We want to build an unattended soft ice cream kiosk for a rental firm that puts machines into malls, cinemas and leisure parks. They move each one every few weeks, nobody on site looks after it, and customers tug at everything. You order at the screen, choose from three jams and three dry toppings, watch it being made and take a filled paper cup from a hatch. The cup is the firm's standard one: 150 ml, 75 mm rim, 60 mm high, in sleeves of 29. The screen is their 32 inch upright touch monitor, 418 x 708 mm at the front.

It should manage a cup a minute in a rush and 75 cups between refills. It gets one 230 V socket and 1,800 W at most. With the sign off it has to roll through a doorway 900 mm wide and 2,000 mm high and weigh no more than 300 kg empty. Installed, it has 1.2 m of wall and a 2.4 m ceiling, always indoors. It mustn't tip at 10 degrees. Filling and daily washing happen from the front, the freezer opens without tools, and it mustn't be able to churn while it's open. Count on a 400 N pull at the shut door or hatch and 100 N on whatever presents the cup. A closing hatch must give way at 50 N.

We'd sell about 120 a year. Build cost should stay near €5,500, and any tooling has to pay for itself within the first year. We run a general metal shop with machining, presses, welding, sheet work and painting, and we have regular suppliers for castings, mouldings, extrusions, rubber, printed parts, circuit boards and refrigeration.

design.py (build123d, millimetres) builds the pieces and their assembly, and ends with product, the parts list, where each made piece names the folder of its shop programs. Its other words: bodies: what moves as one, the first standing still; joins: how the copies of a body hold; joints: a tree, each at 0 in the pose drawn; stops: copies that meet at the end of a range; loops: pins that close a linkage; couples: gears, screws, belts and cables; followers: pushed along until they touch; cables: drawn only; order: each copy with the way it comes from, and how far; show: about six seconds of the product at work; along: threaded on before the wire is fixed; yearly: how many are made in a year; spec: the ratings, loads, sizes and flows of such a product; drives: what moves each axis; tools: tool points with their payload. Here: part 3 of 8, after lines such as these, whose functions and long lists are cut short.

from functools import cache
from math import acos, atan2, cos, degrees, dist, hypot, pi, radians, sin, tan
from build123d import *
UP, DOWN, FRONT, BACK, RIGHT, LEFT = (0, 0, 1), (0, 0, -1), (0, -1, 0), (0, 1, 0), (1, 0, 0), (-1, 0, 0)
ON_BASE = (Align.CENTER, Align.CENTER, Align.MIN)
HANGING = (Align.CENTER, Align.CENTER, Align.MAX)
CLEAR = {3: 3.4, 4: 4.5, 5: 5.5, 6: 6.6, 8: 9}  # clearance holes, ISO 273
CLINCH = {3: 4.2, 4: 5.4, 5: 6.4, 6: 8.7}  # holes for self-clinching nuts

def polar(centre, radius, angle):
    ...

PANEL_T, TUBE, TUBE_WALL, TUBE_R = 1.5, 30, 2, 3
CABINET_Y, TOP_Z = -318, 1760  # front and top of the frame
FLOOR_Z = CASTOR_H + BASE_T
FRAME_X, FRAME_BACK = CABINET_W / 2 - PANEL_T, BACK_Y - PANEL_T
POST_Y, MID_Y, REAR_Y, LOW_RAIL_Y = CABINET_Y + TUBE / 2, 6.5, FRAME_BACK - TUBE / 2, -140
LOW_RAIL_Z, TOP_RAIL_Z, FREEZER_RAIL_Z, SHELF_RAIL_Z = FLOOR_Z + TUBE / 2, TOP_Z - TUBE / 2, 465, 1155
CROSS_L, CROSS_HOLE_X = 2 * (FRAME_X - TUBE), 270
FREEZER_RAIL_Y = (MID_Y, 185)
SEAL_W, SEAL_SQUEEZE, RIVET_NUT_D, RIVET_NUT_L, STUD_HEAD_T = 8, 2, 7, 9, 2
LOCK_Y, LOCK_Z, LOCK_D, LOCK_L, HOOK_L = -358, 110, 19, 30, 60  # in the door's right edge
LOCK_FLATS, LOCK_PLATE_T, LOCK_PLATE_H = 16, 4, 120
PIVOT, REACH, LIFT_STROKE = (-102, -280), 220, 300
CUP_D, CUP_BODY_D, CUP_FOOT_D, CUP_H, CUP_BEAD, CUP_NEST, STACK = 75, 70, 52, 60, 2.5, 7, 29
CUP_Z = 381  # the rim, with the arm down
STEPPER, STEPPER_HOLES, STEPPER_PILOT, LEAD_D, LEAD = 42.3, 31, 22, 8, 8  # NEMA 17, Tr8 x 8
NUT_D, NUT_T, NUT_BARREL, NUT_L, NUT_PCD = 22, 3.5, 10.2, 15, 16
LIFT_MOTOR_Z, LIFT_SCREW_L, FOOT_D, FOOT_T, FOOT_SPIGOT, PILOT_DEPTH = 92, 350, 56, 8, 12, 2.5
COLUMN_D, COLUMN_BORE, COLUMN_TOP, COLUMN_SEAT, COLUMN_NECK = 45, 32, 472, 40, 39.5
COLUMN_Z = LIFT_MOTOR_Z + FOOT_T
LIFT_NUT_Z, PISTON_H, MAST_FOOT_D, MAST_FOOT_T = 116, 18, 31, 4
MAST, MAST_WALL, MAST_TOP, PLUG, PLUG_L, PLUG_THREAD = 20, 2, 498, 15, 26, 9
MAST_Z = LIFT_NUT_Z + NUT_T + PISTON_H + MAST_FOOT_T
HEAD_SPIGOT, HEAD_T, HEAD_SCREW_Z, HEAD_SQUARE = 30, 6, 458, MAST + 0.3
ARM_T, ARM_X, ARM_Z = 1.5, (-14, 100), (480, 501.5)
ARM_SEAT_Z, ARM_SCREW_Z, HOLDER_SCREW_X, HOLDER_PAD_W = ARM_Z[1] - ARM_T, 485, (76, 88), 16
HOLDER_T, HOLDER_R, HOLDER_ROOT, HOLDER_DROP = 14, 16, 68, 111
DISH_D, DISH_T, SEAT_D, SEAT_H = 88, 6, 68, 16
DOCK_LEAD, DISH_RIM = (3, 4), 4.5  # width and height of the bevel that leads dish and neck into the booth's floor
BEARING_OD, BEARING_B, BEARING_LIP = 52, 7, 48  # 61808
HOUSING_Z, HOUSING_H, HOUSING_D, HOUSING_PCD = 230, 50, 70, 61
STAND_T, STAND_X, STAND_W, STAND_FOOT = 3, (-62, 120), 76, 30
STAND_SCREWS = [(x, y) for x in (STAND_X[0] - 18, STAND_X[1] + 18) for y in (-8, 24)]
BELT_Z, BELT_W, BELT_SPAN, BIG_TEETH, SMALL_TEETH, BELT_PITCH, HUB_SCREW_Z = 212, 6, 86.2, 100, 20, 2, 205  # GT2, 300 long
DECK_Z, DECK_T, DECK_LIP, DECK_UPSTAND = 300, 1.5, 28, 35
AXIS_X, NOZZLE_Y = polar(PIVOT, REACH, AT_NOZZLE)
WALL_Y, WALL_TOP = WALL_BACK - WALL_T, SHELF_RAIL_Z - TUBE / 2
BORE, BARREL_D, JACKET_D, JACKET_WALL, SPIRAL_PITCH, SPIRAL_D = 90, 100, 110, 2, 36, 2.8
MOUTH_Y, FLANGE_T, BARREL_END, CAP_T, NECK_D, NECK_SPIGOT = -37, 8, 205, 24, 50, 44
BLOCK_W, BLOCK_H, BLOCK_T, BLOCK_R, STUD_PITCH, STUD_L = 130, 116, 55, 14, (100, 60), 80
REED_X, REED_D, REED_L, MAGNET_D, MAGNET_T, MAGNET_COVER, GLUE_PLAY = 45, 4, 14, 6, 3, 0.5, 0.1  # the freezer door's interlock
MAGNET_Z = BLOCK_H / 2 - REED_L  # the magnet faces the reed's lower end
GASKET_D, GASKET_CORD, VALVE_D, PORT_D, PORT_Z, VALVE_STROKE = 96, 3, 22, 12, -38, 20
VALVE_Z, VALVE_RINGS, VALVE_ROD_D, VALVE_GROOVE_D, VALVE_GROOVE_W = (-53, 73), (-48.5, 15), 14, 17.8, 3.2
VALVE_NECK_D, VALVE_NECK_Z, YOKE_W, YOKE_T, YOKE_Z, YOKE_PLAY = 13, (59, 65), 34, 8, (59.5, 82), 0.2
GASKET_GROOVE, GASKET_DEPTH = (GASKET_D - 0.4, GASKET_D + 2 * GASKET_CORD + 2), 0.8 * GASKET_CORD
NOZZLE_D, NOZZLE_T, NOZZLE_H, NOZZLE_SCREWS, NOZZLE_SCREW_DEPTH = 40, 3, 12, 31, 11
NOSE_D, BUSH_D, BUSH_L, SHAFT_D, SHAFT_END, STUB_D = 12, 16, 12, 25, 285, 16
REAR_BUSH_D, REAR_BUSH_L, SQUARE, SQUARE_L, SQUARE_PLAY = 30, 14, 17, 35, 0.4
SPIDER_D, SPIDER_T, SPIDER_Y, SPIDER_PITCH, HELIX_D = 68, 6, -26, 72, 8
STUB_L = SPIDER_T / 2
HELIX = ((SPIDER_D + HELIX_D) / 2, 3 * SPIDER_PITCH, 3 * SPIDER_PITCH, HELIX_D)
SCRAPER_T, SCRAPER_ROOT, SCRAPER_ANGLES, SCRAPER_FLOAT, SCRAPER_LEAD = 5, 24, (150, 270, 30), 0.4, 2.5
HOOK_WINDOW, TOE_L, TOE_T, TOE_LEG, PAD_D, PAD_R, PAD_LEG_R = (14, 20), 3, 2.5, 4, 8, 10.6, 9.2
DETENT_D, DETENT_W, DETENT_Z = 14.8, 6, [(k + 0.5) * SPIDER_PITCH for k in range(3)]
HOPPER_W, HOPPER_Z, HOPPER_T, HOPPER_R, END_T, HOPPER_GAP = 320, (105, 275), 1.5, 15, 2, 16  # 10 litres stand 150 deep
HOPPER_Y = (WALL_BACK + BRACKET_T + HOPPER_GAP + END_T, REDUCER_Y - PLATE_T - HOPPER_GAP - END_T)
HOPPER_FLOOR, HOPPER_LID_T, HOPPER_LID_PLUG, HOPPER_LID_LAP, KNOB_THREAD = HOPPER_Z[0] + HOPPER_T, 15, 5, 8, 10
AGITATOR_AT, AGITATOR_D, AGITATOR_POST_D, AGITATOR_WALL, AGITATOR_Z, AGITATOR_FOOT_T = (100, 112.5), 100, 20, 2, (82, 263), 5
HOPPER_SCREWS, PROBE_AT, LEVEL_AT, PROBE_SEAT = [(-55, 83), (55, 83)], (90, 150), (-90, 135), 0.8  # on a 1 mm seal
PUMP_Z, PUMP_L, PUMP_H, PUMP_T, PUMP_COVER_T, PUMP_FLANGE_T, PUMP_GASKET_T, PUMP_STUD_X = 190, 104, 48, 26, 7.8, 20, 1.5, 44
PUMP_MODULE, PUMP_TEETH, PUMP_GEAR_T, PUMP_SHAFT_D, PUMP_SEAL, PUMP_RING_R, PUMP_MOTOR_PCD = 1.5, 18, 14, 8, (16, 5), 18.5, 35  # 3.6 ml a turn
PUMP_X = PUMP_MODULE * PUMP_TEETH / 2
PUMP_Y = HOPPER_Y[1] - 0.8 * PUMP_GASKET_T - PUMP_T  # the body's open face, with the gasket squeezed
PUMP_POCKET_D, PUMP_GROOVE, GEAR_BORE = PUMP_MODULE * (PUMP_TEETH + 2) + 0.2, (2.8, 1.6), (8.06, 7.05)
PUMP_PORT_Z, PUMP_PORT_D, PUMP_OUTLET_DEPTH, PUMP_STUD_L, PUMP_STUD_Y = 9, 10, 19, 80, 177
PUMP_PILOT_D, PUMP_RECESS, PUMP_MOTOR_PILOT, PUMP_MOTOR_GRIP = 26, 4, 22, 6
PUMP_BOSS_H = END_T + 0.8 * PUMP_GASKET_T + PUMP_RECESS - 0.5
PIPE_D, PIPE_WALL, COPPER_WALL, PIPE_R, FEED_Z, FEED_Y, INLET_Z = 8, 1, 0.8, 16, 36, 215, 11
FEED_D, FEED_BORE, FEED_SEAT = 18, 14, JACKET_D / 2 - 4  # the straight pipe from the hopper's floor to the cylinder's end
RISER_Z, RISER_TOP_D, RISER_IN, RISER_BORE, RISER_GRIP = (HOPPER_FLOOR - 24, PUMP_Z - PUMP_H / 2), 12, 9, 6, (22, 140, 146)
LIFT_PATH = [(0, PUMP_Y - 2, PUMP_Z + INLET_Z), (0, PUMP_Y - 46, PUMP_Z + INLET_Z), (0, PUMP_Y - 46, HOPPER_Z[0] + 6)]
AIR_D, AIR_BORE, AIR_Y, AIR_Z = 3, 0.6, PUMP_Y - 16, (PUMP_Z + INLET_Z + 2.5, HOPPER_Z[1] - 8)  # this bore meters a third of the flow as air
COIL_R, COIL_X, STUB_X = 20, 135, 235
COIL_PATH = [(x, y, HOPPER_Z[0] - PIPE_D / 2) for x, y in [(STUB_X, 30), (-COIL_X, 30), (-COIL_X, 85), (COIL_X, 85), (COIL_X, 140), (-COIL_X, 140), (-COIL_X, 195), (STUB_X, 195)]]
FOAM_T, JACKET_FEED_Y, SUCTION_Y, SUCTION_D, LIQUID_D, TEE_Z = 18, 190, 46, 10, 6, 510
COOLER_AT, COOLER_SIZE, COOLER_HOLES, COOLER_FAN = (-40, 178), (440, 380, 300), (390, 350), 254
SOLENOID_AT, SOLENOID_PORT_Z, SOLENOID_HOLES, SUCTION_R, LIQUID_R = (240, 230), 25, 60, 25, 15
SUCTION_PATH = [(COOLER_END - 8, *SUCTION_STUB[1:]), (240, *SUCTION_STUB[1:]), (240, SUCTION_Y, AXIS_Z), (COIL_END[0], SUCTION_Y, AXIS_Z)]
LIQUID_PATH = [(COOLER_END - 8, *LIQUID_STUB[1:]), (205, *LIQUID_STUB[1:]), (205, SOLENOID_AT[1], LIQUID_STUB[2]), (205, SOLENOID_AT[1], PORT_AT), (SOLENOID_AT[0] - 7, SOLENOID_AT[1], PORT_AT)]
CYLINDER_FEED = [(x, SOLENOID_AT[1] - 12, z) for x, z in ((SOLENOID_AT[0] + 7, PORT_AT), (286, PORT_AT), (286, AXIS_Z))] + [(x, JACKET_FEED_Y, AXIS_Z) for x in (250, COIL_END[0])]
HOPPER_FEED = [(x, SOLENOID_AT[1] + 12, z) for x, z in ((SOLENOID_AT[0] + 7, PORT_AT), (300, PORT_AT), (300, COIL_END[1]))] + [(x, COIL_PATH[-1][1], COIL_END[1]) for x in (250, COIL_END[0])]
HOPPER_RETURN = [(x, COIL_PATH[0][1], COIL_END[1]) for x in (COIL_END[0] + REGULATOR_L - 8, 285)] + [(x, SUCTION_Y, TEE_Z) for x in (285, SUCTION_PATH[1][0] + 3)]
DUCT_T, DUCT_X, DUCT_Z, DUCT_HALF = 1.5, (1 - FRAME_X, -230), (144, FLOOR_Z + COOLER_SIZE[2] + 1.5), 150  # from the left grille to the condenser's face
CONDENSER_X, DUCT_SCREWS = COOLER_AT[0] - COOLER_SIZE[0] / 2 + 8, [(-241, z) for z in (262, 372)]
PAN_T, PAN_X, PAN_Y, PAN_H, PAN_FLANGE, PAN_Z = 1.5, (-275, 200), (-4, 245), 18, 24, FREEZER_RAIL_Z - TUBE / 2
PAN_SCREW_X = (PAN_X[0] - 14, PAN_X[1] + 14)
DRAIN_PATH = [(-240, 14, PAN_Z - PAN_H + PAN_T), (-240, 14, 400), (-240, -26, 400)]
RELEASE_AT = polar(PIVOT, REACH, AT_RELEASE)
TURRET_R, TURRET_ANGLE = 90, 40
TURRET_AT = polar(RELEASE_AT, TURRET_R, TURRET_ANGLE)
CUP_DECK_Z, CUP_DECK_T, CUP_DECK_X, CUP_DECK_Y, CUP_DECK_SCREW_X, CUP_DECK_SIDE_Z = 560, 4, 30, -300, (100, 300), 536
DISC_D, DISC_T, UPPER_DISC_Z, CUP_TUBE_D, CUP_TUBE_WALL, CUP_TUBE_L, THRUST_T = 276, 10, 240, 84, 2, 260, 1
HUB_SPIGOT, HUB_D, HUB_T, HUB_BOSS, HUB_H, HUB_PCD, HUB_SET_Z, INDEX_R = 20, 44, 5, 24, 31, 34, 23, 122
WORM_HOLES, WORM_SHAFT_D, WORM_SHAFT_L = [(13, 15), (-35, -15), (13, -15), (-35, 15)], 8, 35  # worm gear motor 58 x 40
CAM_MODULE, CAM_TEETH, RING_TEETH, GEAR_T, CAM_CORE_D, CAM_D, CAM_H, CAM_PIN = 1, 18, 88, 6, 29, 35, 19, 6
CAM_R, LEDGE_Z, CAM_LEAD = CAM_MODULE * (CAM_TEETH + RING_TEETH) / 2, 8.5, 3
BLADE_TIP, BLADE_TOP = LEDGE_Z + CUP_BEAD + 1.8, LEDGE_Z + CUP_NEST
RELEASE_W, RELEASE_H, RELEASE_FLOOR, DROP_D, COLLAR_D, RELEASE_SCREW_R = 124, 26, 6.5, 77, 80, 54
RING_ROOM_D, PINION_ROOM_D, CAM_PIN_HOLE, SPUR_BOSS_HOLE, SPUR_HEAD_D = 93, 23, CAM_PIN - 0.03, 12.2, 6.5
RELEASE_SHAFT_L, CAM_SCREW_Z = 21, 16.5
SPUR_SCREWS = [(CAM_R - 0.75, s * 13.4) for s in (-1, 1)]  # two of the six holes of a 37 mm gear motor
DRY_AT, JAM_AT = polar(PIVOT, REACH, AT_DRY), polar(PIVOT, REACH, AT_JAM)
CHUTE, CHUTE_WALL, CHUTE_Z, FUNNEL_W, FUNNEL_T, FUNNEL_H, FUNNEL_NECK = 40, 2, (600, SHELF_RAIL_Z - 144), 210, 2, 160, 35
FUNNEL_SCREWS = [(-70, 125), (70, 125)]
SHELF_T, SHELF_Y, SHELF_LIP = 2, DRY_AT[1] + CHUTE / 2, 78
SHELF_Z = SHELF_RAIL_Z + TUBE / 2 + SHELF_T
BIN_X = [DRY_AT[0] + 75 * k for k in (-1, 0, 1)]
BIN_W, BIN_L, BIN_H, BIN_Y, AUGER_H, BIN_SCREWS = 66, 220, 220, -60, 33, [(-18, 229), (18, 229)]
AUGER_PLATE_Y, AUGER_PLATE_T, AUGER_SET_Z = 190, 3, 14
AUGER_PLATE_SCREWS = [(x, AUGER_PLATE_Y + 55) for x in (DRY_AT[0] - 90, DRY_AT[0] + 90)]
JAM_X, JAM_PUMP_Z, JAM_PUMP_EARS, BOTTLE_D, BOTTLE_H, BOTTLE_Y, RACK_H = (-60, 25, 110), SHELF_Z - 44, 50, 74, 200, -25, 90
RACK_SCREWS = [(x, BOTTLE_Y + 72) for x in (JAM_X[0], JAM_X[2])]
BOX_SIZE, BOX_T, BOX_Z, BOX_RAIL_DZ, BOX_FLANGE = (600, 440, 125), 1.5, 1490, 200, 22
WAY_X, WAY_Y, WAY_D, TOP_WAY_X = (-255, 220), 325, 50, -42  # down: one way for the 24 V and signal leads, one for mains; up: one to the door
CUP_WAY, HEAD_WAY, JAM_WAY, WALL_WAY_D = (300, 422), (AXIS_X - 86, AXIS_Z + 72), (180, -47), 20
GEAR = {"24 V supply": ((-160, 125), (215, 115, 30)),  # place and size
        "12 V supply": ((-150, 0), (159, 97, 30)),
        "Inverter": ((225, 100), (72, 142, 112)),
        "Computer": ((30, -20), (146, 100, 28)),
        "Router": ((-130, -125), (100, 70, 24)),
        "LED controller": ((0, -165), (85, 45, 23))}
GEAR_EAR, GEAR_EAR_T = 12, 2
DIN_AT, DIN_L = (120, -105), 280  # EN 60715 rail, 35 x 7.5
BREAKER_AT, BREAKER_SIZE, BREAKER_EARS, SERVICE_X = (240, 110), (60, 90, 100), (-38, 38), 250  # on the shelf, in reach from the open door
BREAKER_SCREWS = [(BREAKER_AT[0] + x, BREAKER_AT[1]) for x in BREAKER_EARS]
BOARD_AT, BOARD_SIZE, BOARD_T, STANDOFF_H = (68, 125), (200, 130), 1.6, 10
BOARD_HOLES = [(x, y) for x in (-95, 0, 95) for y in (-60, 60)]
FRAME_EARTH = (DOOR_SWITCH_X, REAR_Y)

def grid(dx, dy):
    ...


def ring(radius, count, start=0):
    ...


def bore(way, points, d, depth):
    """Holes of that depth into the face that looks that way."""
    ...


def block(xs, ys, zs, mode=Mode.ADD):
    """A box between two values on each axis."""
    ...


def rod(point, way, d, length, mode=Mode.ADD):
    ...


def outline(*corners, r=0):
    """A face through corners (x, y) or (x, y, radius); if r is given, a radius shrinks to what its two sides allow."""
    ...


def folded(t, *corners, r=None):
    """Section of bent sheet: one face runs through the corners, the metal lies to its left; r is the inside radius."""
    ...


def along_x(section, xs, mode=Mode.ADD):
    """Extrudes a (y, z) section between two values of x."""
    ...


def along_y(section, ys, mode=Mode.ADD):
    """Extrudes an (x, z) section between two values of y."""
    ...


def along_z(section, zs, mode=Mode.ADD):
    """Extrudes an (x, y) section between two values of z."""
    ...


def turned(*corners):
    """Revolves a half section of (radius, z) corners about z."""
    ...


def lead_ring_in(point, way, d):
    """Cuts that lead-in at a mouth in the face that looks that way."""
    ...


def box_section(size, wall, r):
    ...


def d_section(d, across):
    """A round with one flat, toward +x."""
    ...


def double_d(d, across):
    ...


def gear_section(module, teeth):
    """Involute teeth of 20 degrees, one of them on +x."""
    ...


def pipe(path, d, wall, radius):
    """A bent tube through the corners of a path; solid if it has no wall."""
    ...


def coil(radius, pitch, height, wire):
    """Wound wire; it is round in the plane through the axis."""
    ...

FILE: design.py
def make_pickup_tube():
    with BuildPart() as part:
        add(pipe(LIFT_PATH, PIPE_D, PIPE_WALL, PIPE_R))
        bore(UP, [(0, AIR_Y, PUMP_Z + INLET_Z + PIPE_D / 2)], AIR_D + 0.1, PIPE_D / 2)
    return part.part


def make_air_tube():
    """It stands on the pickup tube and draws air from above the mix."""
    with BuildPart() as part:
        Cylinder(AIR_D / 2, AIR_Z[1] - AIR_Z[0], align=ON_BASE)
        Hole(AIR_BORE / 2)
    return part.part


def make_hopper_coil():
    return pipe(COIL_PATH, PIPE_D, COPPER_WALL, COIL_R)


def make_suction_line():
    with BuildPart() as part:
        add(pipe(SUCTION_PATH, SUCTION_D, PIPE_WALL, SUCTION_R))
        bore(RIGHT, [(SUCTION_PATH[1][0] + SUCTION_D / 2, SUCTION_Y, TEE_Z)], LIQUID_D + 0.1, SUCTION_D / 2)  # the hopper coil's return is brazed in here
    return part.part


def make_liquid_line():
    return pipe(LIQUID_PATH, LIQUID_D, COPPER_WALL, LIQUID_R)


def make_cylinder_feed():
    return pipe(CYLINDER_FEED, LIQUID_D, COPPER_WALL, LIQUID_R)


def make_hopper_feed():
    return pipe(HOPPER_FEED, LIQUID_D, COPPER_WALL, LIQUID_R)


def make_hopper_return():
    return pipe(HOPPER_RETURN, LIQUID_D, COPPER_WALL, LIQUID_R)


def make_air_duct():
    """Front and top of the duct through which the condenser draws all its air from outside."""
    (low, high), near, far = DUCT_Z, COOLER_AT[1] - DUCT_HALF, COOLER_AT[1] + DUCT_HALF
    with BuildPart() as part:
        along_x(folded(DUCT_T, (near, low), (near, high), (far + DUCT_T, high)), DUCT_X)
        bore(BACK, [(x, near, z) for x, z in DUCT_SCREWS], CLEAR[4], DUCT_T)
    return part.part


def make_duct_floor():
    """Floor and back of the duct; the back laps over the condenser's side."""
    (low, high), near, far = DUCT_Z, COOLER_AT[1] - DUCT_HALF, COOLER_AT[1] + DUCT_HALF
    with BuildPart() as part:
        along_x(folded(DUCT_T, (far, high), (far, low), (near - DUCT_T, low)), DUCT_X)
        block((CONDENSER_X - 0.5, DUCT_X[1]), (near - DUCT_T, far + DUCT_T), (low - DUCT_T, low + 8), Mode.SUBTRACT)
        bore(FRONT, [(x, far, z) for x, z in DUCT_SCREWS], CLEAR[4], DUCT_T)
    return part.part


def make_condensate_pan():
    """Under hopper, cylinder and weep hole; it drains into the drip tray, where a leak is seen."""
    (left, right), top = PAN_X, -PAN_T
    with BuildPart() as part:
        along_y(folded(PAN_T, (left - PAN_FLANGE, top), (left, top), (left, -PAN_H), (right, -PAN_H), (right, top), (right + PAN_FLANGE, top)), PAN_Y)
        bore(UP, [(x, y, 0) for x in PAN_SCREW_X for y in FREEZER_RAIL_Y], CLEAR[5], PAN_T)
        bore(DOWN, [(*DRAIN_PATH[0][:2], -PAN_H)], PIPE_D + 0.2, PAN_T)
    return part.part


def make_pan_end():
    left, right = PAN_X
    with BuildPart() as part:
        along_z(outline((left, 0), (left, -PAN_H, 2 * PAN_T), (right, -PAN_H, 2 * PAN_T), (right, 0)), (0, PAN_T))
    return part.part


def make_pan_drain():
    return pipe(DRAIN_PATH, PIPE_D, PIPE_WALL, PIPE_R)


def make_freezer_door():
    """Its back lies on z = 0; y is up."""
    valve = MOUTH_Y - NOZZLE_Y
    with BuildPart() as part:
        with BuildSketch():
            RectangleRounded(BLOCK_W, BLOCK_H, BLOCK_R)
        extrude(amount=BLOCK_T)
        with BuildSketch():
            Circle(GASKET_GROOVE[1] / 2)
            Circle(GASKET_GROOVE[0] / 2, mode=Mode.SUBTRACT)
        extrude(amount=GASKET_DEPTH, mode=Mode.SUBTRACT)
        bore(DOWN, [(x, y, 0) for x, y in grid(*STUD_PITCH)], CLEAR[8], BLOCK_T)
        bore(DOWN, [(0, 0, 0)], BUSH_D, BUSH_L + 1)
        bore(DOWN, [(0, PORT_Z, 0)], PORT_D, valve)
        bore(DOWN, [(REED_X, MAGNET_Z, 0)], MAGNET_D + GLUE_PLAY, MAGNET_T + MAGNET_COVER)  # interlock magnet
        bore(FRONT, [(0, -BLOCK_H / 2, valve)], VALVE_D, BLOCK_H)
        lead_ring_in((0, BLOCK_H / 2, valve), BACK, VALVE_D)
        bore(FRONT, [(s * NOZZLE_SCREWS / 2, -BLOCK_H / 2, valve) for s in (-1, 1)], 3, NOZZLE_SCREW_DEPTH)
    return part.part


NOZZLE_STAR = [polar((0, 0), 5 if k % 2 else 8.5, 30 * k) for k in range(12)]


def make_nozzle():
    spigot = VALVE_D / 2 - 0.03
    with BuildPart() as part:
        turned((0, -NOZZLE_H), (10, -NOZZLE_H), (12, -NOZZLE_T), (NOZZLE_D / 2, -NOZZLE_T), (NOZZLE_D / 2, 0), (spigot, 0), (spigot, 3.5), (spigot - 0.5, 4), (0, 4))
        along_z(outline(*NOZZLE_STAR), (-NOZZLE_H, 4), Mode.SUBTRACT)
        bore(UP, [(s * NOZZLE_SCREWS / 2, 0, 0) for s in (-1, 1)], CLEAR[3], NOZZLE_T)
    return part.part


def make_valve_piston():
    (low, high), r, half = VALVE_Z, VALVE_D / 2 - 0.1, VALVE_GROOVE_W / 2
    cuts = [(VALVE_GROOVE_D, z - half, z + half) for z in VALVE_RINGS] + [(VALVE_NECK_D, *VALVE_NECK_Z)]
    grooves = [c for d, under, over in cuts for c in ((r, under), (d / 2, under), (d / 2, over), (r, over))]
    with BuildPart() as part:
        turned((0, low), (r - 0.8, low), (r, low + 0.8), *grooves, (r, high - 0.8), (r - 0.8, high), (0, high))
    return part.part


def make_valve_yoke():
    """On the actuator's rod. Its T slot runs from front to back, so that the piston's head slides out with the freezer door; y is up."""
    (low, high), lip, roof = YOKE_Z, VALVE_NECK_Z[1] - YOKE_PLAY, VALVE_Z[1] + YOKE_PLAY
    side = [(YOKE_W / 2, high, 3), (YOKE_W / 2, low, 2), (VALVE_NECK_D / 2 + 0.5, low, 1), (VALVE_NECK_D / 2 + 0.5, lip), (VALVE_D / 2 + 1.5, lip, 1), (VALVE_D / 2 + 1.5, roof, 1)]
    with BuildPart() as part:
        along_z(outline(*side, *[(-x, *more) for x, *more in side[::-1]]), (-YOKE_T / 2, YOKE_T / 2))
        bore(BACK, [(0, high, 0)], 5, high - roof)
    return part.part


def make_nose_bush():
    r, hole = BUSH_D / 2 + 0.02, NOSE_D / 2
    with BuildPart() as part:
        turned((hole, -2), (r + 3, -2), (r + 3, 0), (r, 0), (r, BUSH_L - 0.5), (r - 0.5, BUSH_L), (hole, BUSH_L))
    return part.part


def make_beater_nose():
    collar, r = SPIDER_Y - SPIDER_T / 2 - MOUTH_Y - 2.2, NOSE_D / 2 - 0.05
    with BuildPart() as part:
        turned((0, -STUB_L), (STUB_D / 2 - 0.5, -STUB_L), (STUB_D / 2, 0.5 - STUB_L), (STUB_D / 2, 0), (10, 0), (10, collar), (r, collar),
               (r, collar + BUSH_L + 0.5), (r - 1, collar + BUSH_L + 1.5), (0, collar + BUSH_L + 1.5))
    return part.part


SHAFT_Y = SPIDER_Y + 3 * SPIDER_PITCH + SPIDER_T / 2


def make_beater_shaft():
    """It runs in the rear bush; its square end floats in the reducer's socket, and thrusts against that socket's floor."""
    length, r = SHAFT_END - SHAFT_Y, SHAFT_D / 2 - 0.02
    with BuildPart() as part:
        turned((0, -STUB_L), (STUB_D / 2 - 0.5, -STUB_L), (STUB_D / 2, 0.5 - STUB_L), (STUB_D / 2, 0), (r, 0), (r, length - 5), (SQUARE / 2 - 1, length), (0, length))
        with BuildSketch(Plane.XY.offset(length)):
            Circle(SHAFT_D)
            RectangleRounded(SQUARE, SQUARE, 1.5, mode=Mode.SUBTRACT)
        extrude(amount=-SQUARE_L, mode=Mode.SUBTRACT)
    return part.part


def make_beater_core():
    """It carries the torque from spider to spider. Each scraper's pad snaps into a groove, which keeps the toes in their windows."""
    r, half = STUB_D / 2, DETENT_W / 2
    grooves = [c for z in DETENT_Z for c in ((r, z - half), (DETENT_D / 2, z - half), (DETENT_D / 2, z + half), (r, z + half))]
    with BuildPart() as part:
        turned((0, 0), (r, 0), *grooves, (r, 3 * SPIDER_PITCH), (0, 3 * SPIDER_PITCH))
    return part.part


def make_beater_spider():
    with BuildPart() as part:
        with BuildSketch():
            Circle(SPIDER_D / 2)
            Circle(STUB_D / 2 + 0.015, mode=Mode.SUBTRACT)
            with PolarLocations(21, 3, 90):
                Circle(7.5, mode=Mode.SUBTRACT)
            with PolarLocations(SCRAPER_ROOT, 3, 30):
                Rectangle(SPIDER_D / 4, SCRAPER_T + 0.2, align=(Align.MIN, Align.CENTER), mode=Mode.SUBTRACT)
            for angle in SCRAPER_ANGLES:  # the windows lie to one side, so that a scraper hooks on only edge first
                with Locations(Rot(Z=angle) * Pos(HOOK_WINDOW[0], SCRAPER_T / 2 - TOE_T - 0.2)):
                    Rectangle(HOOK_WINDOW[1] - HOOK_WINDOW[0], SPIDER_T, align=Align.MIN, mode=Mode.SUBTRACT)
        extrude(amount=SPIDER_T / 2, both=True)
    return part.part


def make_beater_helix():
    return coil(*HELIX)


SCRAPER_EDGE, SCRAPER_L, SCRAPER_BEVEL = BORE / 2 - 0.1, SPIDER_PITCH + SPIDER_T, 4
TOE_R, TOE_Y = (HOOK_WINDOW[0] + 1.5, HOOK_WINDOW[1] - SCRAPER_FLOAT), [y - SPIDER_T / 2 - 0.2 for y in (-SPIDER_PITCH / 2, SPIDER_PITCH / 2)]


def make_scraper():
    """It lies in the notches of two spiders, with a toe hooked into a window of each; its pad bears on the core and presses the edge on the wall."""
    root, (inner, outer), front, back = SCRAPER_ROOT + SCRAPER_FLOAT, TOE_R, TOE_Y[0] - TOE_LEG, SCRAPER_L / 2
    first, second = ([(root, y), (outer, y), (outer, y + TOE_L), (inner, y + TOE_L), (inner, y - TOE_LEG), (root, y - TOE_LEG)] for y in TOE_Y)
    with BuildPart() as part:
        along_z(outline((SCRAPER_EDGE - SCRAPER_LEAD, front), (SCRAPER_EDGE, front + SCRAPER_LEAD), (SCRAPER_EDGE, back - SCRAPER_LEAD), (SCRAPER_EDGE - SCRAPER_LEAD, back), (root, back),
                        *second, (root, PAD_D), (PAD_LEG_R, PAD_D), (PAD_LEG_R, -PAD_D), (root, -PAD_D), *first[:-1]), (0, SCRAPER_T))
        bore(DOWN, [(PAD_R, 0, 0)], PAD_D - 0.4, SCRAPER_T)
        for y in TOE_Y:
            block((inner, outer), (y, y + TOE_L), (TOE_T, SCRAPER_T), Mode.SUBTRACT)
        along_y(outline((SCRAPER_EDGE, SCRAPER_T - SCRAPER_BEVEL), (SCRAPER_EDGE, SCRAPER_T), (SCRAPER_EDGE - SCRAPER_BEVEL, SCRAPER_T)), (front, back), Mode.SUBTRACT)
    return part.part


def make_hopper():
    half, (low, high) = HOPPER_W / 2, HOPPER_Z
    with BuildPart() as part:
        along_y(folded(HOPPER_T, (-half, high), (-half, low), (half, low), (half, high), r=HOPPER_R), HOPPER_Y)
        bore(DOWN, [(0, FEED_Y, low)], FEED_D + 0.2, HOPPER_T)
        bore(DOWN, [(*AGITATOR_AT, low)], AGITATOR_POST_D + 0.2, HOPPER_T)
    return part.part


def hopper_end():
    half, low, tab = HOPPER_W / 2 + 3, HOPPER_Z[0] - 3, HOPPER_SCREWS[1]
    along_z(outline((-half, HOPPER_Z[1]), (-half, low, HOPPER_R + 4), (-tab[0] - 12, low), (-tab[0] - 12, tab[1] - 12), (tab[0] + 12, tab[1] - 12), (tab[0] + 12, low),
                    (half, low, HOPPER_R + 4), (half, HOPPER_Z[1]), r=2), (0, END_T))
    bore(DOWN, [(x, z, 0) for x, z in HOPPER_SCREWS], RIVET_NUT_D, END_T)


def make_hopper_front():
    with BuildPart() as part:
        hopper_end()
    return part.part


def make_hopper_back():
    with BuildPart() as part:
        hopper_end()
        bore(DOWN, [(-PUMP_X, PUMP_Z, 0)], PUMP_PILOT_D + 1, END_T)
        bore(DOWN, [(s * PUMP_STUD_X, PUMP_Z, 0) for s in (-1, 1)], 6.1, END_T)
        bore(DOWN, [(*PROBE_AT, 0), (*LEVEL_AT, 0)], 4.2, END_T)
    return part.part


HOPPER_LID_KNOB = (HOPPER_W / 4, 0)


def make_hopper_lid():
    """One of two halves; its plug drops into the hopper's mouth."""
    wide, half = HOPPER_W / 2 - HOPPER_T - 0.5, (HOPPER_Y[1] - HOPPER_Y[0]) / 2 - 0.5
    with BuildPart() as part:
        for lap, zs in ((HOPPER_LID_LAP, (0, HOPPER_LID_T)), (0, (-HOPPER_LID_PLUG, 0))):
            along_z(outline((0.25, -half - lap), (wide + lap, -half - lap, 5), (wide + lap, half + lap, 5), (0.25, half + lap)), zs)
        bore(UP, [(*HOPPER_LID_KNOB, HOPPER_LID_T)], 6, KNOB_THREAD + 4)
    return part.part


def pump_outline():
    with BuildSketch() as sketch:
        SlotOverall(PUMP_L, PUMP_H)
    return sketch.sketch


def pump_plate(thickness):
    extrude(pump_outline(), amount=thickness)


PUMP_OUTLET = (0, -PUMP_H / 2, PUMP_Y + PUMP_T - FEED_Y)


def make_pump_body():
    """Its back lies on z = 0; y is up. With the two hand nuts off, it slides forward off studs, pilot and shaft."""
    with BuildPart() as part:
        pump_plate(PUMP_T)
        bore(UP, [(s * PUMP_X, 0, PUMP_T) for s in (-1, 1)], PUMP_POCKET_D, PUMP_GEAR_T + 0.1)
        with BuildSketch(Plane.XY.offset(PUMP_T)):
            SlotCenterToCenter(2 * PUMP_X, 2 * PUMP_RING_R + PUMP_GROOVE[0])
            SlotCenterToCenter(2 * PUMP_X, 2 * PUMP_RING_R - PUMP_GROOVE[0], mode=Mode.SUBTRACT)
        extrude(amount=-PUMP_GROOVE[1], mode=Mode.SUBTRACT)
        bore(DOWN, [(-PUMP_X, 0, 0)], PUMP_SHAFT_D + 0.4, PUMP_T)
        bore(DOWN, [(-PUMP_X, 0, 0)], PUMP_PILOT_D + 0.03, PUMP_RECESS)
        bore(DOWN, [(-PUMP_X, 0, PUMP_RECESS)], *PUMP_SEAL)
        bore(DOWN, [(PUMP_X, 0, 0)], PUMP_SHAFT_D, PUMP_T)
        bore(UP, [(s * PUMP_STUD_X, 0, PUMP_T) for s in (-1, 1)], CLEAR[6], PUMP_T)
        bore(UP, [(0, PUMP_PORT_Z, PUMP_T)], PUMP_PORT_D, PUMP_GEAR_T + 0.1)
        bore(UP, [(0, -PUMP_PORT_Z, PUMP_T)], PUMP_PORT_D, PUMP_OUTLET_DEPTH)
        bore(FRONT, [PUMP_OUTLET], RISER_TOP_D, RISER_IN)
        bore(FRONT, [PUMP_OUTLET], RISER_BORE, PUMP_H / 2 - PUMP_PORT_Z)
        lead_ring_in(PUMP_OUTLET, FRONT, RISER_TOP_D)
    return part.part

def make_pump_cover():
    with BuildPart() as part:
        pump_plate(PUMP_COVER_T)
        bore(DOWN, [(s * PUMP_STUD_X, 0, 0) for s in (-1, 1)], CLEAR[6], PUMP_COVER_T)
        bore(DOWN, [(0, INLET_Z, 0)], PIPE_D + 0.1, PUMP_COVER_T)
        bore(DOWN, [(0, -PUMP_PORT_Z, 0)], 8, PUMP_COVER_T)  # the relief valve, over the outlet
    return part.part


def make_pump_gasket():
    with BuildPart() as part:
        pump_plate(PUMP_GASKET_T)
        bore(DOWN, [(-PUMP_X, 0, 0)], PUMP_PILOT_D + 1, PUMP_GASKET_T)
        bore(DOWN, [(s * PUMP_STUD_X, 0, 0) for s in (-1, 1)], CLEAR[6], PUMP_GASKET_T)
    return part.part


def make_pump_flange():
    """It keeps the motor's heat from the hopper. Its bore takes the motor's pilot, and its boss round that bore centres the pump."""
    screws = [(x - PUMP_X, y, PUMP_FLANGE_T) for x, y in ring(PUMP_MOTOR_PCD / 2, 4, 45)]
    with BuildPart() as part:
        pump_plate(PUMP_FLANGE_T)
        rod((-PUMP_X, 0, PUMP_FLANGE_T), UP, PUMP_PILOT_D - 0.02, PUMP_BOSS_H)
        bore(DOWN, [(-PUMP_X, 0, 0)], PUMP_MOTOR_PILOT + 0.03, PUMP_FLANGE_T + PUMP_BOSS_H)
        bore(DOWN, [(s * PUMP_STUD_X, 0, 0) for s in (-1, 1)], CLEAR[6], PUMP_FLANGE_T)
        bore(UP, screws, CLEAR[4], PUMP_FLANGE_T)
        bore(UP, screws, 7.5, PUMP_FLANGE_T - PUMP_MOTOR_GRIP)
    return part.part


def make_pump_gear():
    with BuildPart() as part:
        along_z(gear_section(PUMP_MODULE, PUMP_TEETH), (0, PUMP_GEAR_T))
        along_z(d_section(*GEAR_BORE), (0, PUMP_GEAR_T), Mode.SUBTRACT)
    return part.part


def make_pump_idler():
    with BuildPart() as part:
        along_z(gear_section(PUMP_MODULE, PUMP_TEETH), (0, PUMP_GEAR_T))
        Hole(PUMP_SHAFT_D / 2 + 0.05)
    return part.part


# ---------------------------------------------------------------- Cup arm, about the swing axis
def make_arm_stand():
    (left, right), top = STAND_X, HOUSING_Z - FLOOR_Z
    with BuildPart() as part:
        along_y(folded(STAND_T, (right + STAND_FOOT, STAND_T), (right, STAND_T), (right, top), (left, top), (left, STAND_T), (left - STAND_FOOT, STAND_T)), (-STAND_W / 2, STAND_W / 2))
        bore(UP, [(0, 0, top)], BEARING_LIP, STAND_T)
        bore(UP, [(x, y, top) for x, y in ring(HOUSING_PCD / 2, 4, 45)], CLEAR[4], STAND_T)
        with BuildSketch(Plane.XY.offset(top)):  # slots, to tighten the belt
            with Locations((BELT_SPAN, 0)):
                SlotCenterToCenter(3, STEPPER_PILOT + 0.4)
                with GridLocations(STEPPER_HOLES, STEPPER_HOLES, 2, 2):
                    SlotCenterToCenter(3, CLEAR[3])
        extrude(amount=-STAND_T, mode=Mode.SUBTRACT)
        bore(DOWN, [(x, y, 0) for x, y in STAND_SCREWS], CLEAR[6], STAND_T)
        bore(LEFT, [(left, 0, HUB_SCREW_Z - FLOOR_Z)], 8, STAND_T)  # home switch, M8 x 1
    return part.part


def make_bearing_housing():
    """Its seats are K7."""
    seat, lip, r = BEARING_OD / 2 - 0.005, BEARING_LIP / 2, HOUSING_D / 2
    with BuildPart() as part:
        turned((seat + 0.5, 0), (r - 0.5, 0), (r, 0.5), (r, HOUSING_H - 0.5), (r - 0.5, HOUSING_H), (seat + 0.5, HOUSING_H), (seat, HOUSING_H - 0.5),
               (seat, HOUSING_H - BEARING_B), (lip, HOUSING_H - BEARING_B), (lip, BEARING_B), (seat, BEARING_B), (seat, 0.5))
        bore(DOWN, [(x, y, 0) for x, y in ring(HOUSING_PCD / 2, 4, 45)], 4, 11)
    return part.part


def make_bearing_spacer():
    """Between the two inner rings, which the pulley holds up against the column's shoulder."""
    with BuildPart() as part:
        Cylinder(COLUMN_SEAT / 2 + 2.2, HOUSING_H - 2 * BEARING_B, align=ON_BASE)
        Hole(COLUMN_SEAT / 2 + 0.15)
    return part.part


LIFT_HOME_Z, FOOT_SCREW_Z = MAST_Z - MAST_FOOT_T / 2, COLUMN_Z + FOOT_SPIGOT / 2


def make_column():
    """The bearings' seat is k5; below it they slide on freely."""
    shoulder, step, seat, hole = HOUSING_Z + HOUSING_H, HUB_SCREW_Z - 8, COLUMN_SEAT / 2 + 0.005, COLUMN_BORE / 2
    with BuildPart() as part:
        turned((hole, COLUMN_Z), (COLUMN_NECK / 2 - 0.5, COLUMN_Z), (COLUMN_NECK / 2, COLUMN_Z + 0.5), (COLUMN_NECK / 2, step - 1), (seat - 0.03, step),
               (seat - 0.03, HOUSING_Z - 1), (seat, HOUSING_Z), (seat, shoulder), (COLUMN_D / 2, shoulder), (COLUMN_D / 2, COLUMN_TOP), (hole, COLUMN_TOP))
        bore(BACK, [(0, COLUMN_D / 2, FOOT_SCREW_Z)], CLEAR[4], COLUMN_D)
        bore(BACK, [(0, COLUMN_D / 2, HEAD_SCREW_Z)], 4, COLUMN_D)
        bore(RIGHT, [(COLUMN_D / 2, 0, LIFT_HOME_Z)], 8, COLUMN_D / 2)  # home switch, M8 x 1
    return part.part


def make_column_foot():
    spigot, top = COLUMN_BORE / 2 - 0.1, FOOT_T + FOOT_SPIGOT
    with BuildPart() as part:
        turned((STEPPER_PILOT / 2 + 0.05, 0), (FOOT_D / 2 - 0.5, 0), (FOOT_D / 2, 0.5), (FOOT_D / 2, FOOT_T - 0.5), (FOOT_D / 2 - 0.5, FOOT_T), (spigot, FOOT_T),
               (spigot, top - 0.8), (spigot - 0.8, top), (6, top), (6, PILOT_DEPTH), (STEPPER_PILOT / 2 + 0.05, PILOT_DEPTH))
        bore(DOWN, [(x, y, 0) for x, y in grid(STEPPER_HOLES, STEPPER_HOLES)], CLEAR[3], FOOT_T)
        bore(UP, [(x, y, FOOT_T) for x, y in grid(STEPPER_HOLES, STEPPER_HOLES)], 6, 4)
        bore(BACK, [(0, spigot, FOOT_SCREW_Z - LIFT_MOTOR_Z)], 4, 2 * spigot)
    return part.part


def make_column_head():
    """The square bush that guides the mast and turns it."""
    spigot, r = COLUMN_BORE / 2 - 0.1, COLUMN_D / 2
    with BuildPart() as part:
        turned((0, -HEAD_SPIGOT), (spigot - 0.5, -HEAD_SPIGOT), (spigot, 0.5 - HEAD_SPIGOT), (spigot, 0), (r, 0), (r, HEAD_T - 2), (r - 2, HEAD_T), (0, HEAD_T))
        Box(HEAD_SQUARE, HEAD_SQUARE, 2 * HEAD_SPIGOT + 2, mode=Mode.SUBTRACT)
        bore(BACK, [(0, spigot, HEAD_SCREW_Z - COLUMN_TOP)], 4.1, 2 * spigot)
    return part.part


def make_mast_piston():
    with BuildPart() as part:
        Cylinder(COLUMN_BORE / 2 - 0.15, PISTON_H, align=ON_BASE)
        chamfer(part.edges().filter_by(GeomType.CIRCLE), 1)
        Hole(NUT_BARREL / 2 + 0.1)
        with PolarLocations(NUT_PCD / 2, 4, 45):
            Hole(CLEAR[3] / 2)
    return part.part


def make_mast_foot():
    with BuildPart() as part:
        Cylinder(MAST_FOOT_D / 2, MAST_FOOT_T, align=HANGING)
        Hole(LEAD_D / 2 + 0.5)
        with PolarLocations(NUT_PCD / 2, 4, 45):
            Hole(1.5)
    return part.part


def make_mast():
    with BuildPart() as part:
        along_z(box_section(MAST, MAST_WALL, MAST_WALL), (0, MAST_TOP - MAST_Z))
        bore(BACK, [(0, MAST / 2, ARM_SCREW_Z - MAST_Z)], CLEAR[4], MAST)
    return part.part


def make_mast_plug():
    """It closes the mast's top, against one wall, and is welded all round. It stands proud as the seat of the arm's web, and takes the arm's screws."""
    with BuildPart() as part:
        with Locations(((MAST - PLUG) / 2 - MAST_WALL, 0)):
            Box(PLUG, PLUG, PLUG_L, align=HANGING)
        bore(BACK, [(0, PLUG / 2, ARM_SCREW_Z - ARM_SEAT_Z)], 4, PLUG)
        bore(UP, [(0, 0, 0)], 5, PLUG_THREAD)
    return part.part


def make_arm():
    half, (low, high) = MAST / 2 + ARM_T, ARM_Z
    with BuildPart() as part:
        along_x(folded(ARM_T, (half, low), (half, high), (-half, high), (-half, low)), ARM_X)
        bore(BACK, [(0, half, ARM_SCREW_Z)], CLEAR[4], 2 * half)
        bore(UP, [(0, 0, high)], CLEAR[5], ARM_T)
        bore(UP, [(x, 0, high) for x in HOLDER_SCREW_X], CLEAR[4], ARM_T)
    return part.part


def make_cup_holder():
    """A swan neck down to a drip dish. The cup stands in a low seat there, with 44 mm of its wall free for the hand."""
    foot, low, r, seat = CUP_Z - CUP_H, MAST_TOP - HOLDER_T, DISH_D / 2, SEAT_D / 2
    rim, cup, (wide, high) = HOLDER_T - DISH_T, CUP_FOOT_D / 2 + 0.3, DOCK_LEAD
    with BuildPart() as dish:
        turned((0, -DISH_T), (r - 2, -DISH_T), (r, 2 - DISH_T), (r, rim - high), (r - wide, rim), (r - DISH_RIM, rim), (r - DISH_RIM, 0), (seat, 0), (seat, SEAT_H), (seat - 1.5, SEAT_H),
               (cup + 1.7, SEAT_H - 6), (cup, 0), (0, 0))
    with BuildPart() as part:
        along_y(folded(HOLDER_T, (HOLDER_ROOT, low), (HOLDER_DROP, low), (HOLDER_DROP, foot - DISH_T), (REACH - r + DISH_RIM - 0.2, foot - DISH_T), r=HOLDER_R), (-MAST / 2, MAST / 2))
        for side in (-1, 1):  # the neck's lead-in
            along_x(outline((side * MAST / 2, foot + rim), (side * (MAST / 2 - wide), foot + rim), (side * MAST / 2, foot + rim - high)),
                    (HOLDER_DROP + HOLDER_T + HOLDER_R, REACH - r + DISH_RIM), Mode.SUBTRACT)
        add(Pos(REACH, 0, foot) * dish.part)
        block((HOLDER_ROOT, HOLDER_DROP - HOLDER_R), (-HOLDER_PAD_W / 2, HOLDER_PAD_W / 2), (MAST_TOP, ARM_SEAT_Z))  # this pad is drawn up against the arm's web
        bore(UP, [(x, 0, ARM_SEAT_Z) for x in HOLDER_SCREW_X], CLEAR[4], ARM_SEAT_Z - low)
    return part.part


# ---------------------------------------------------------------- Cup magazine
RELEASE_TURN = TURRET_ANGLE - 45
RELEASE_SCREWS = ring(RELEASE_SCREW_R, 4, 45)
CAM_PLACES, RELEASE_HOLES = ([(x, y, RELEASE_H) for x, y in places] for places in (ring(CAM_R, 4, 45), ring(RELEASE_SCREW_R, 4)))
SPUR_HOLES = [(*polar((0, 0), hypot(x, y), degrees(atan2(y, x)) + 45), RELEASE_H) for x, y in SPUR_SCREWS]
TURRET_MOTOR_SCREWS = [polar(TURRET_AT, hypot(x, y), degrees(atan2(y, x)) + TURRET_ANGLE + 180) for x, y in WORM_HOLES]
INDEX_AT = polar(TURRET_AT, INDEX_R, TURRET_ANGLE - 45)


def make_cup_deck():
    t, edge, tab = CUP_DECK_T, FRAME_X - 2 * CUP_DECK_T, CABINET_Y + 2
    with BuildPart() as part:
        along_x(folded(t, (WALL_Y, FREEZER_RAIL_Z - TUBE / 2 - CUP_DECK_Z), (WALL_Y, 0), (CUP_DECK_Y, 0)), (CUP_DECK_X, edge))
        along_y(folded(t, (FRAME_X, CUP_DECK_SIDE_Z - 12 - CUP_DECK_Z), (FRAME_X, 0), (edge - 30, 0)), (tab, WALL_Y - 2 * t))
        bore(UP, [(*RELEASE_AT, 0)], CUP_TUBE_D, t)
        bore(UP, [(*TURRET_AT, 0)], 13.5, t)
        bore(UP, [(*polar(RELEASE_AT, RELEASE_SCREW_R, RELEASE_TURN + a), 0) for a in range(45, 360, 90)], 4, t)
        bore(UP, [(*INDEX_AT, 0)], 8, t)  # index switch, M8 x 1
        with Locations(*[(x, y, 0) for x, y in TURRET_MOTOR_SCREWS]):
            CounterSinkHole(CLEAR[4] / 2, 4.5, t, 90)
        bore(BACK, [(x, WALL_Y, FREEZER_RAIL_Z - CUP_DECK_Z) for x in CUP_DECK_SCREW_X], CLEAR[5], t)
        bore(RIGHT, [(FRAME_X, POST_Y, CUP_DECK_SIDE_Z - CUP_DECK_Z)], CLEAR[5], t)
    return part.part


def make_turret_disc():
    with BuildPart() as part:
        with BuildSketch():
            Circle(DISC_D / 2)
            Circle(HUB_SPIGOT / 2 + 0.1, mode=Mode.SUBTRACT)
            with PolarLocations(TURRET_R, 4):  # cut to suit each batch of tube, for a cement line of 0.15
                Circle(CUP_TUBE_D / 2 + 0.15, mode=Mode.SUBTRACT)
            with PolarLocations(HUB_PCD / 2, 4, 45):
                Circle(2, mode=Mode.SUBTRACT)
            with PolarLocations(INDEX_R, 4, 45):  # the index magnets
                Circle(3.05, mode=Mode.SUBTRACT)
        extrude(amount=DISC_T)
    return part.part


def make_cup_tube():
    with BuildPart() as part:
        Cylinder(CUP_TUBE_D / 2, CUP_TUBE_L, align=ON_BASE)
        Hole(CUP_TUBE_D / 2 - CUP_TUBE_WALL)
    return part.part


def make_turret_hub():
    hole, flange = WORM_SHAFT_D / 2 + 0.01, DISC_T + HUB_T
    with BuildPart() as part:
        turned((hole, 0), (HUB_SPIGOT / 2 - 0.5, 0), (HUB_SPIGOT / 2, 0.5), (HUB_SPIGOT / 2, DISC_T), (HUB_D / 2, DISC_T), (HUB_D / 2, flange), (HUB_BOSS / 2, flange),
               (HUB_BOSS / 2, HUB_H - 0.5), (HUB_BOSS / 2 - 0.5, HUB_H), (hole, HUB_H))
        bore(UP, [(x, y, flange) for x, y in ring(HUB_PCD / 2, 4, 45)], CLEAR[4], HUB_T)
        bore(RIGHT, [(HUB_BOSS / 2, 0, HUB_SET_Z)], 4, HUB_BOSS / 2)
    return part.part


def make_release_housing():
    """Its cams stand on the diagonals; the first is on the motor's shaft."""
    floor, (drive, *others) = RELEASE_H - RELEASE_FLOOR, CAM_PLACES
    with BuildPart() as part:
        with BuildSketch():
            RectangleRounded(RELEASE_W, RELEASE_W, 24)
        extrude(amount=RELEASE_H)
        bore(UP, [(0, 0, RELEASE_H)], RING_ROOM_D, floor)
        rod((0, 0, RELEASE_FLOOR), UP, COLLAR_D, GEAR_T)  # the ring gear turns on this collar
        bore(UP, CAM_PLACES, CAM_D + 2, floor - GEAR_T)
        bore(UP, CAM_PLACES, PINION_ROOM_D, floor)
        Hole(DROP_D / 2)
        bore(UP, others, CAM_PIN_HOLE, RELEASE_H)
        bore(UP, [drive], SPUR_BOSS_HOLE, RELEASE_H)
        bore(UP, SPUR_HOLES, CLEAR[3], RELEASE_H)
        bore(UP, SPUR_HOLES, SPUR_HEAD_D, floor)
        bore(UP, RELEASE_HOLES, CLEAR[4], RELEASE_H)
    return part.part


def make_ring_gear():
    with BuildPart() as part:
        along_z(gear_section(CAM_MODULE, RING_TEETH), (0, GEAR_T))
        Hole(COLLAR_D / 2 + 0.1)
    return part.part


def cam_body():
    """A pinion, a ledge and a blade. In one turn the stack falls from the blade onto the ledge; then the blade's thin end slips in
    over the lowest cup's bead and takes the stack, the ledge ends, and the blade's underside wedges that cup off."""
    core, r = GEAR_T + 0.5, CAM_D / 2
    along_z(Rot(Z=180 / CAM_TEETH) * gear_section(CAM_MODULE, CAM_TEETH), (0, core))
    turned((0, core), (CAM_CORE_D / 2, core), (CAM_CORE_D / 2, CAM_H - CAM_LEAD), (CAM_CORE_D / 2 - CAM_LEAD, CAM_H), (0, CAM_H))  # its cone leads a new stack in
    with BuildPart() as ledge:
        revolve(Plane.XZ * outline((10, core), (r, core), (r, LEDGE_Z), (10, LEDGE_Z)), Axis.Z, 190)
    add(Rot(Z=260) * ledge.part)
    with BuildPart() as blade:
        revolve(Plane.XZ * outline((10, core), (r, core), (r, BLADE_TOP), (10, BLADE_TOP)), Axis.Z, 180)
        along_y(outline((-r - 1, BLADE_TIP), (r + 1, core + 0.1), (r + 1, 0), (-r - 1, 0)), (-1, CAM_D), Mode.SUBTRACT)
        along_x(outline((0, BLADE_TIP + 1), (8, BLADE_TOP), (0, BLADE_TOP)), (-CAM_D, 0), Mode.SUBTRACT)
    add(Rot(Z=90) * blade.part)


def make_release_cam():
    with BuildPart() as part:
        cam_body()
        Hole(CAM_PIN / 2 + 0.15)
    return part.part


def make_drive_cam():
    with BuildPart() as part:
        cam_body()
        along_z(d_section(CAM_PIN + 0.2, CAM_PIN - 0.3), (0, RELEASE_SHAFT_L - RELEASE_FLOOR), Mode.SUBTRACT)
        with Locations((0, 0, CAM_H)):
            CounterBoreHole(CLEAR[3] / 2, 3.2, CAM_H - CAM_SCREW_Z)
    return part.part


# ---------------------------------------------------------------- Toppings
def make_shelf():
    with BuildPart() as part:
        along_x(folded(SHELF_T, (FRAME_BACK - 1, 0), (SHELF_Y, 0), (SHELF_Y, -SHELF_LIP)), (1 - CROSS_L / 2, CROSS_L / 2 - 1))
        bore(UP, [(s * CROSS_HOLE_X, y, 0) for s in (-1, 1) for y in (MID_Y, REAR_Y)] + [(*FRAME_EARTH, 0)], CLEAR[5], SHELF_T)
        bore(UP, [(x, WAY_Y, 0) for x in WAY_X], WAY_D, SHELF_T)
        bore(UP, [(x, y, 0) for x, y in [(b + dx, BIN_Y + dy) for b in BIN_X for dx, dy in BIN_SCREWS] + AUGER_PLATE_SCREWS + RACK_SCREWS + BREAKER_SCREWS], CLINCH[4], SHELF_T)
        along_y(Pos(SERVICE_X, JAM_PUMP_Z - SHELF_Z) * double_d(LOCK_D + 0.2, LOCK_FLATS + 0.2), (SHELF_Y, SHELF_Y + SHELF_T), Mode.SUBTRACT)
        bore(UP, [(*JAM_WAY, 0)], WALL_WAY_D, SHELF_T)
        bore(FRONT, [(x, SHELF_Y, JAM_PUMP_Z - SHELF_Z) for x in JAM_X], 33, SHELF_T)
        bore(FRONT, [(x + s * JAM_PUMP_EARS / 2, SHELF_Y, JAM_PUMP_Z - SHELF_Z) for x in JAM_X for s in (-1, 1)], CLINCH[3], SHELF_T)
        bore(FRONT, [(DRY_AT[0] + x, SHELF_Y, CHUTE_Z[1] + z - SHELF_Z) for x, z in FUNNEL_SCREWS], CLEAR[4], SHELF_T)
    return part.part


FUNNEL_EDGE = [(CHUTE / 2, 0), (FUNNEL_W / 2, FUNNEL_H - FUNNEL_NECK), (FUNNEL_W / 2, FUNNEL_H)]


def make_funnel_front():
    with BuildPart() as part:
        along_z(outline(*FUNNEL_EDGE, *[(-x, z) for x, z in FUNNEL_EDGE[::-1]]), (0, FUNNEL_T))
    return part.part


def make_funnel_plate():
    with BuildPart() as part:
        add(make_funnel_front())
        bore(DOWN, [(x, z, 0) for x, z in FUNNEL_SCREWS], CLINCH[4], FUNNEL_T)
    return part.part


def make_funnel_side():
    with BuildPart() as part:
        along_y(folded(FUNNEL_T, *FUNNEL_EDGE), (FUNNEL_T - CHUTE / 2, CHUTE / 2 - FUNNEL_T))
    return part.part


def make_chute():
    with BuildPart() as part:
        along_z(box_section(CHUTE, CHUTE_WALL, CHUTE_WALL), (CHUTE_Z[0] - CHUTE_Z[1], 0))
    return part.part


AUGER_MOTOR_SCREWS = [(x + dy, AUGER_H - dx) for x in BIN_X for dx, dy in WORM_HOLES[:2]]


def make_auger_plate():
    with BuildPart() as part:
        along_x(folded(AUGER_PLATE_T, (0, AUGER_H + 50), (0, 0), (70, 0)), (BIN_X[0] - 30, BIN_X[2] + 30))
        bore(FRONT, [(x, 0, AUGER_H) for x in BIN_X], 13.5, AUGER_PLATE_T)
        bore(FRONT, [(x, 0, z) for x, z in AUGER_MOTOR_SCREWS], CLEAR[4], AUGER_PLATE_T)
        bore(DOWN, [(x, y - AUGER_PLATE_Y, 0) for x, y in AUGER_PLATE_SCREWS], CLEAR[4], AUGER_PLATE_T)
    return part.part


def make_bottle_rack():
    back = BOTTLE_D / 2 + 14
    with BuildPart() as part:
        along_x(folded(DECK_T, (-back + 4, RACK_H), (back, RACK_H), (back, 0), (back + 34, 0)), (JAM_X[0] - 47, JAM_X[2] + 47))
        bore(DOWN, [(x, 0, RACK_H) for x in JAM_X], BOTTLE_D + 1, DECK_T)
        bore(DOWN, [(x, y - BOTTLE_Y, 0) for x, y in RACK_SCREWS], CLEAR[4], DECK_T)
    return part.part


# ---------------------------------------------------------------- Electrical box
GEAR_SCREWS = [(x + s * (w + GEAR_EAR) / 2, y) for (x, y), (w, _, _) in GEAR.values() for s in (-1, 1)]
DIN_SCREWS = [(DIN_AT[0] + s * (DIN_L / 2 - 8), DIN_AT[1]) for s in (-1, 1)]
BOARD_SCREWS = [(BOARD_AT[0] + x, BOARD_AT[1] + y) for x, y in BOARD_HOLES]
BOX_Y, LID_SCREWS = REAR_Y - TUBE / 2, [(s * (BOX_SIZE[0] + BOX_FLANGE) / 2, y) for s in (-1, 1) for y in (-20, 170)]
EARTH_AT = (270, -60)


def make_electrical_box():
    w, h, d = BOX_SIZE
    with BuildPart() as part:
        edge, lip = w / 2 + BOX_FLANGE, d - BOX_T
        along_y(folded(BOX_T, (-edge, lip), (-w / 2, lip), (-w / 2, 0), (w / 2, 0), (w / 2, lip), (edge, lip)), (2 * BOX_T - h / 2, h / 2 - 2 * BOX_T))
        along_x(folded(BOX_T, (-h / 2, d), (-h / 2, 0), (h / 2, 0), (h / 2, d)), (2 * BOX_T - w / 2, w / 2 - 2 * BOX_T))
        bore(DOWN, [(x, y, 0) for x, y in grid(2 * CROSS_HOLE_X, 2 * BOX_RAIL_DZ)], CLEAR[5], BOX_T)
        bore(DOWN, [(*EARTH_AT, 0)], CLEAR[4], BOX_T)
        bore(DOWN, [(x, y, 0) for x, y in GEAR_SCREWS], CLINCH[4], BOX_T)
        bore(DOWN, [(x, y, 0) for x, y in DIN_SCREWS], CLINCH[3], BOX_T)
        bore(DOWN, [(x, y, 0) for x, y in BOARD_SCREWS], 4.2, BOX_T)
        bore(FRONT, [(x, -h / 2, BOX_Y - WAY_Y) for x in WAY_X], WAY_D, BOX_T)
        bore(BACK, [(TOP_WAY_X, h / 2, BOX_Y - WAY_Y)], WAY_D, BOX_T)
        bore(UP, [(x, y, d) for x, y in LID_SCREWS], CLINCH[4], BOX_T)
    return part.part
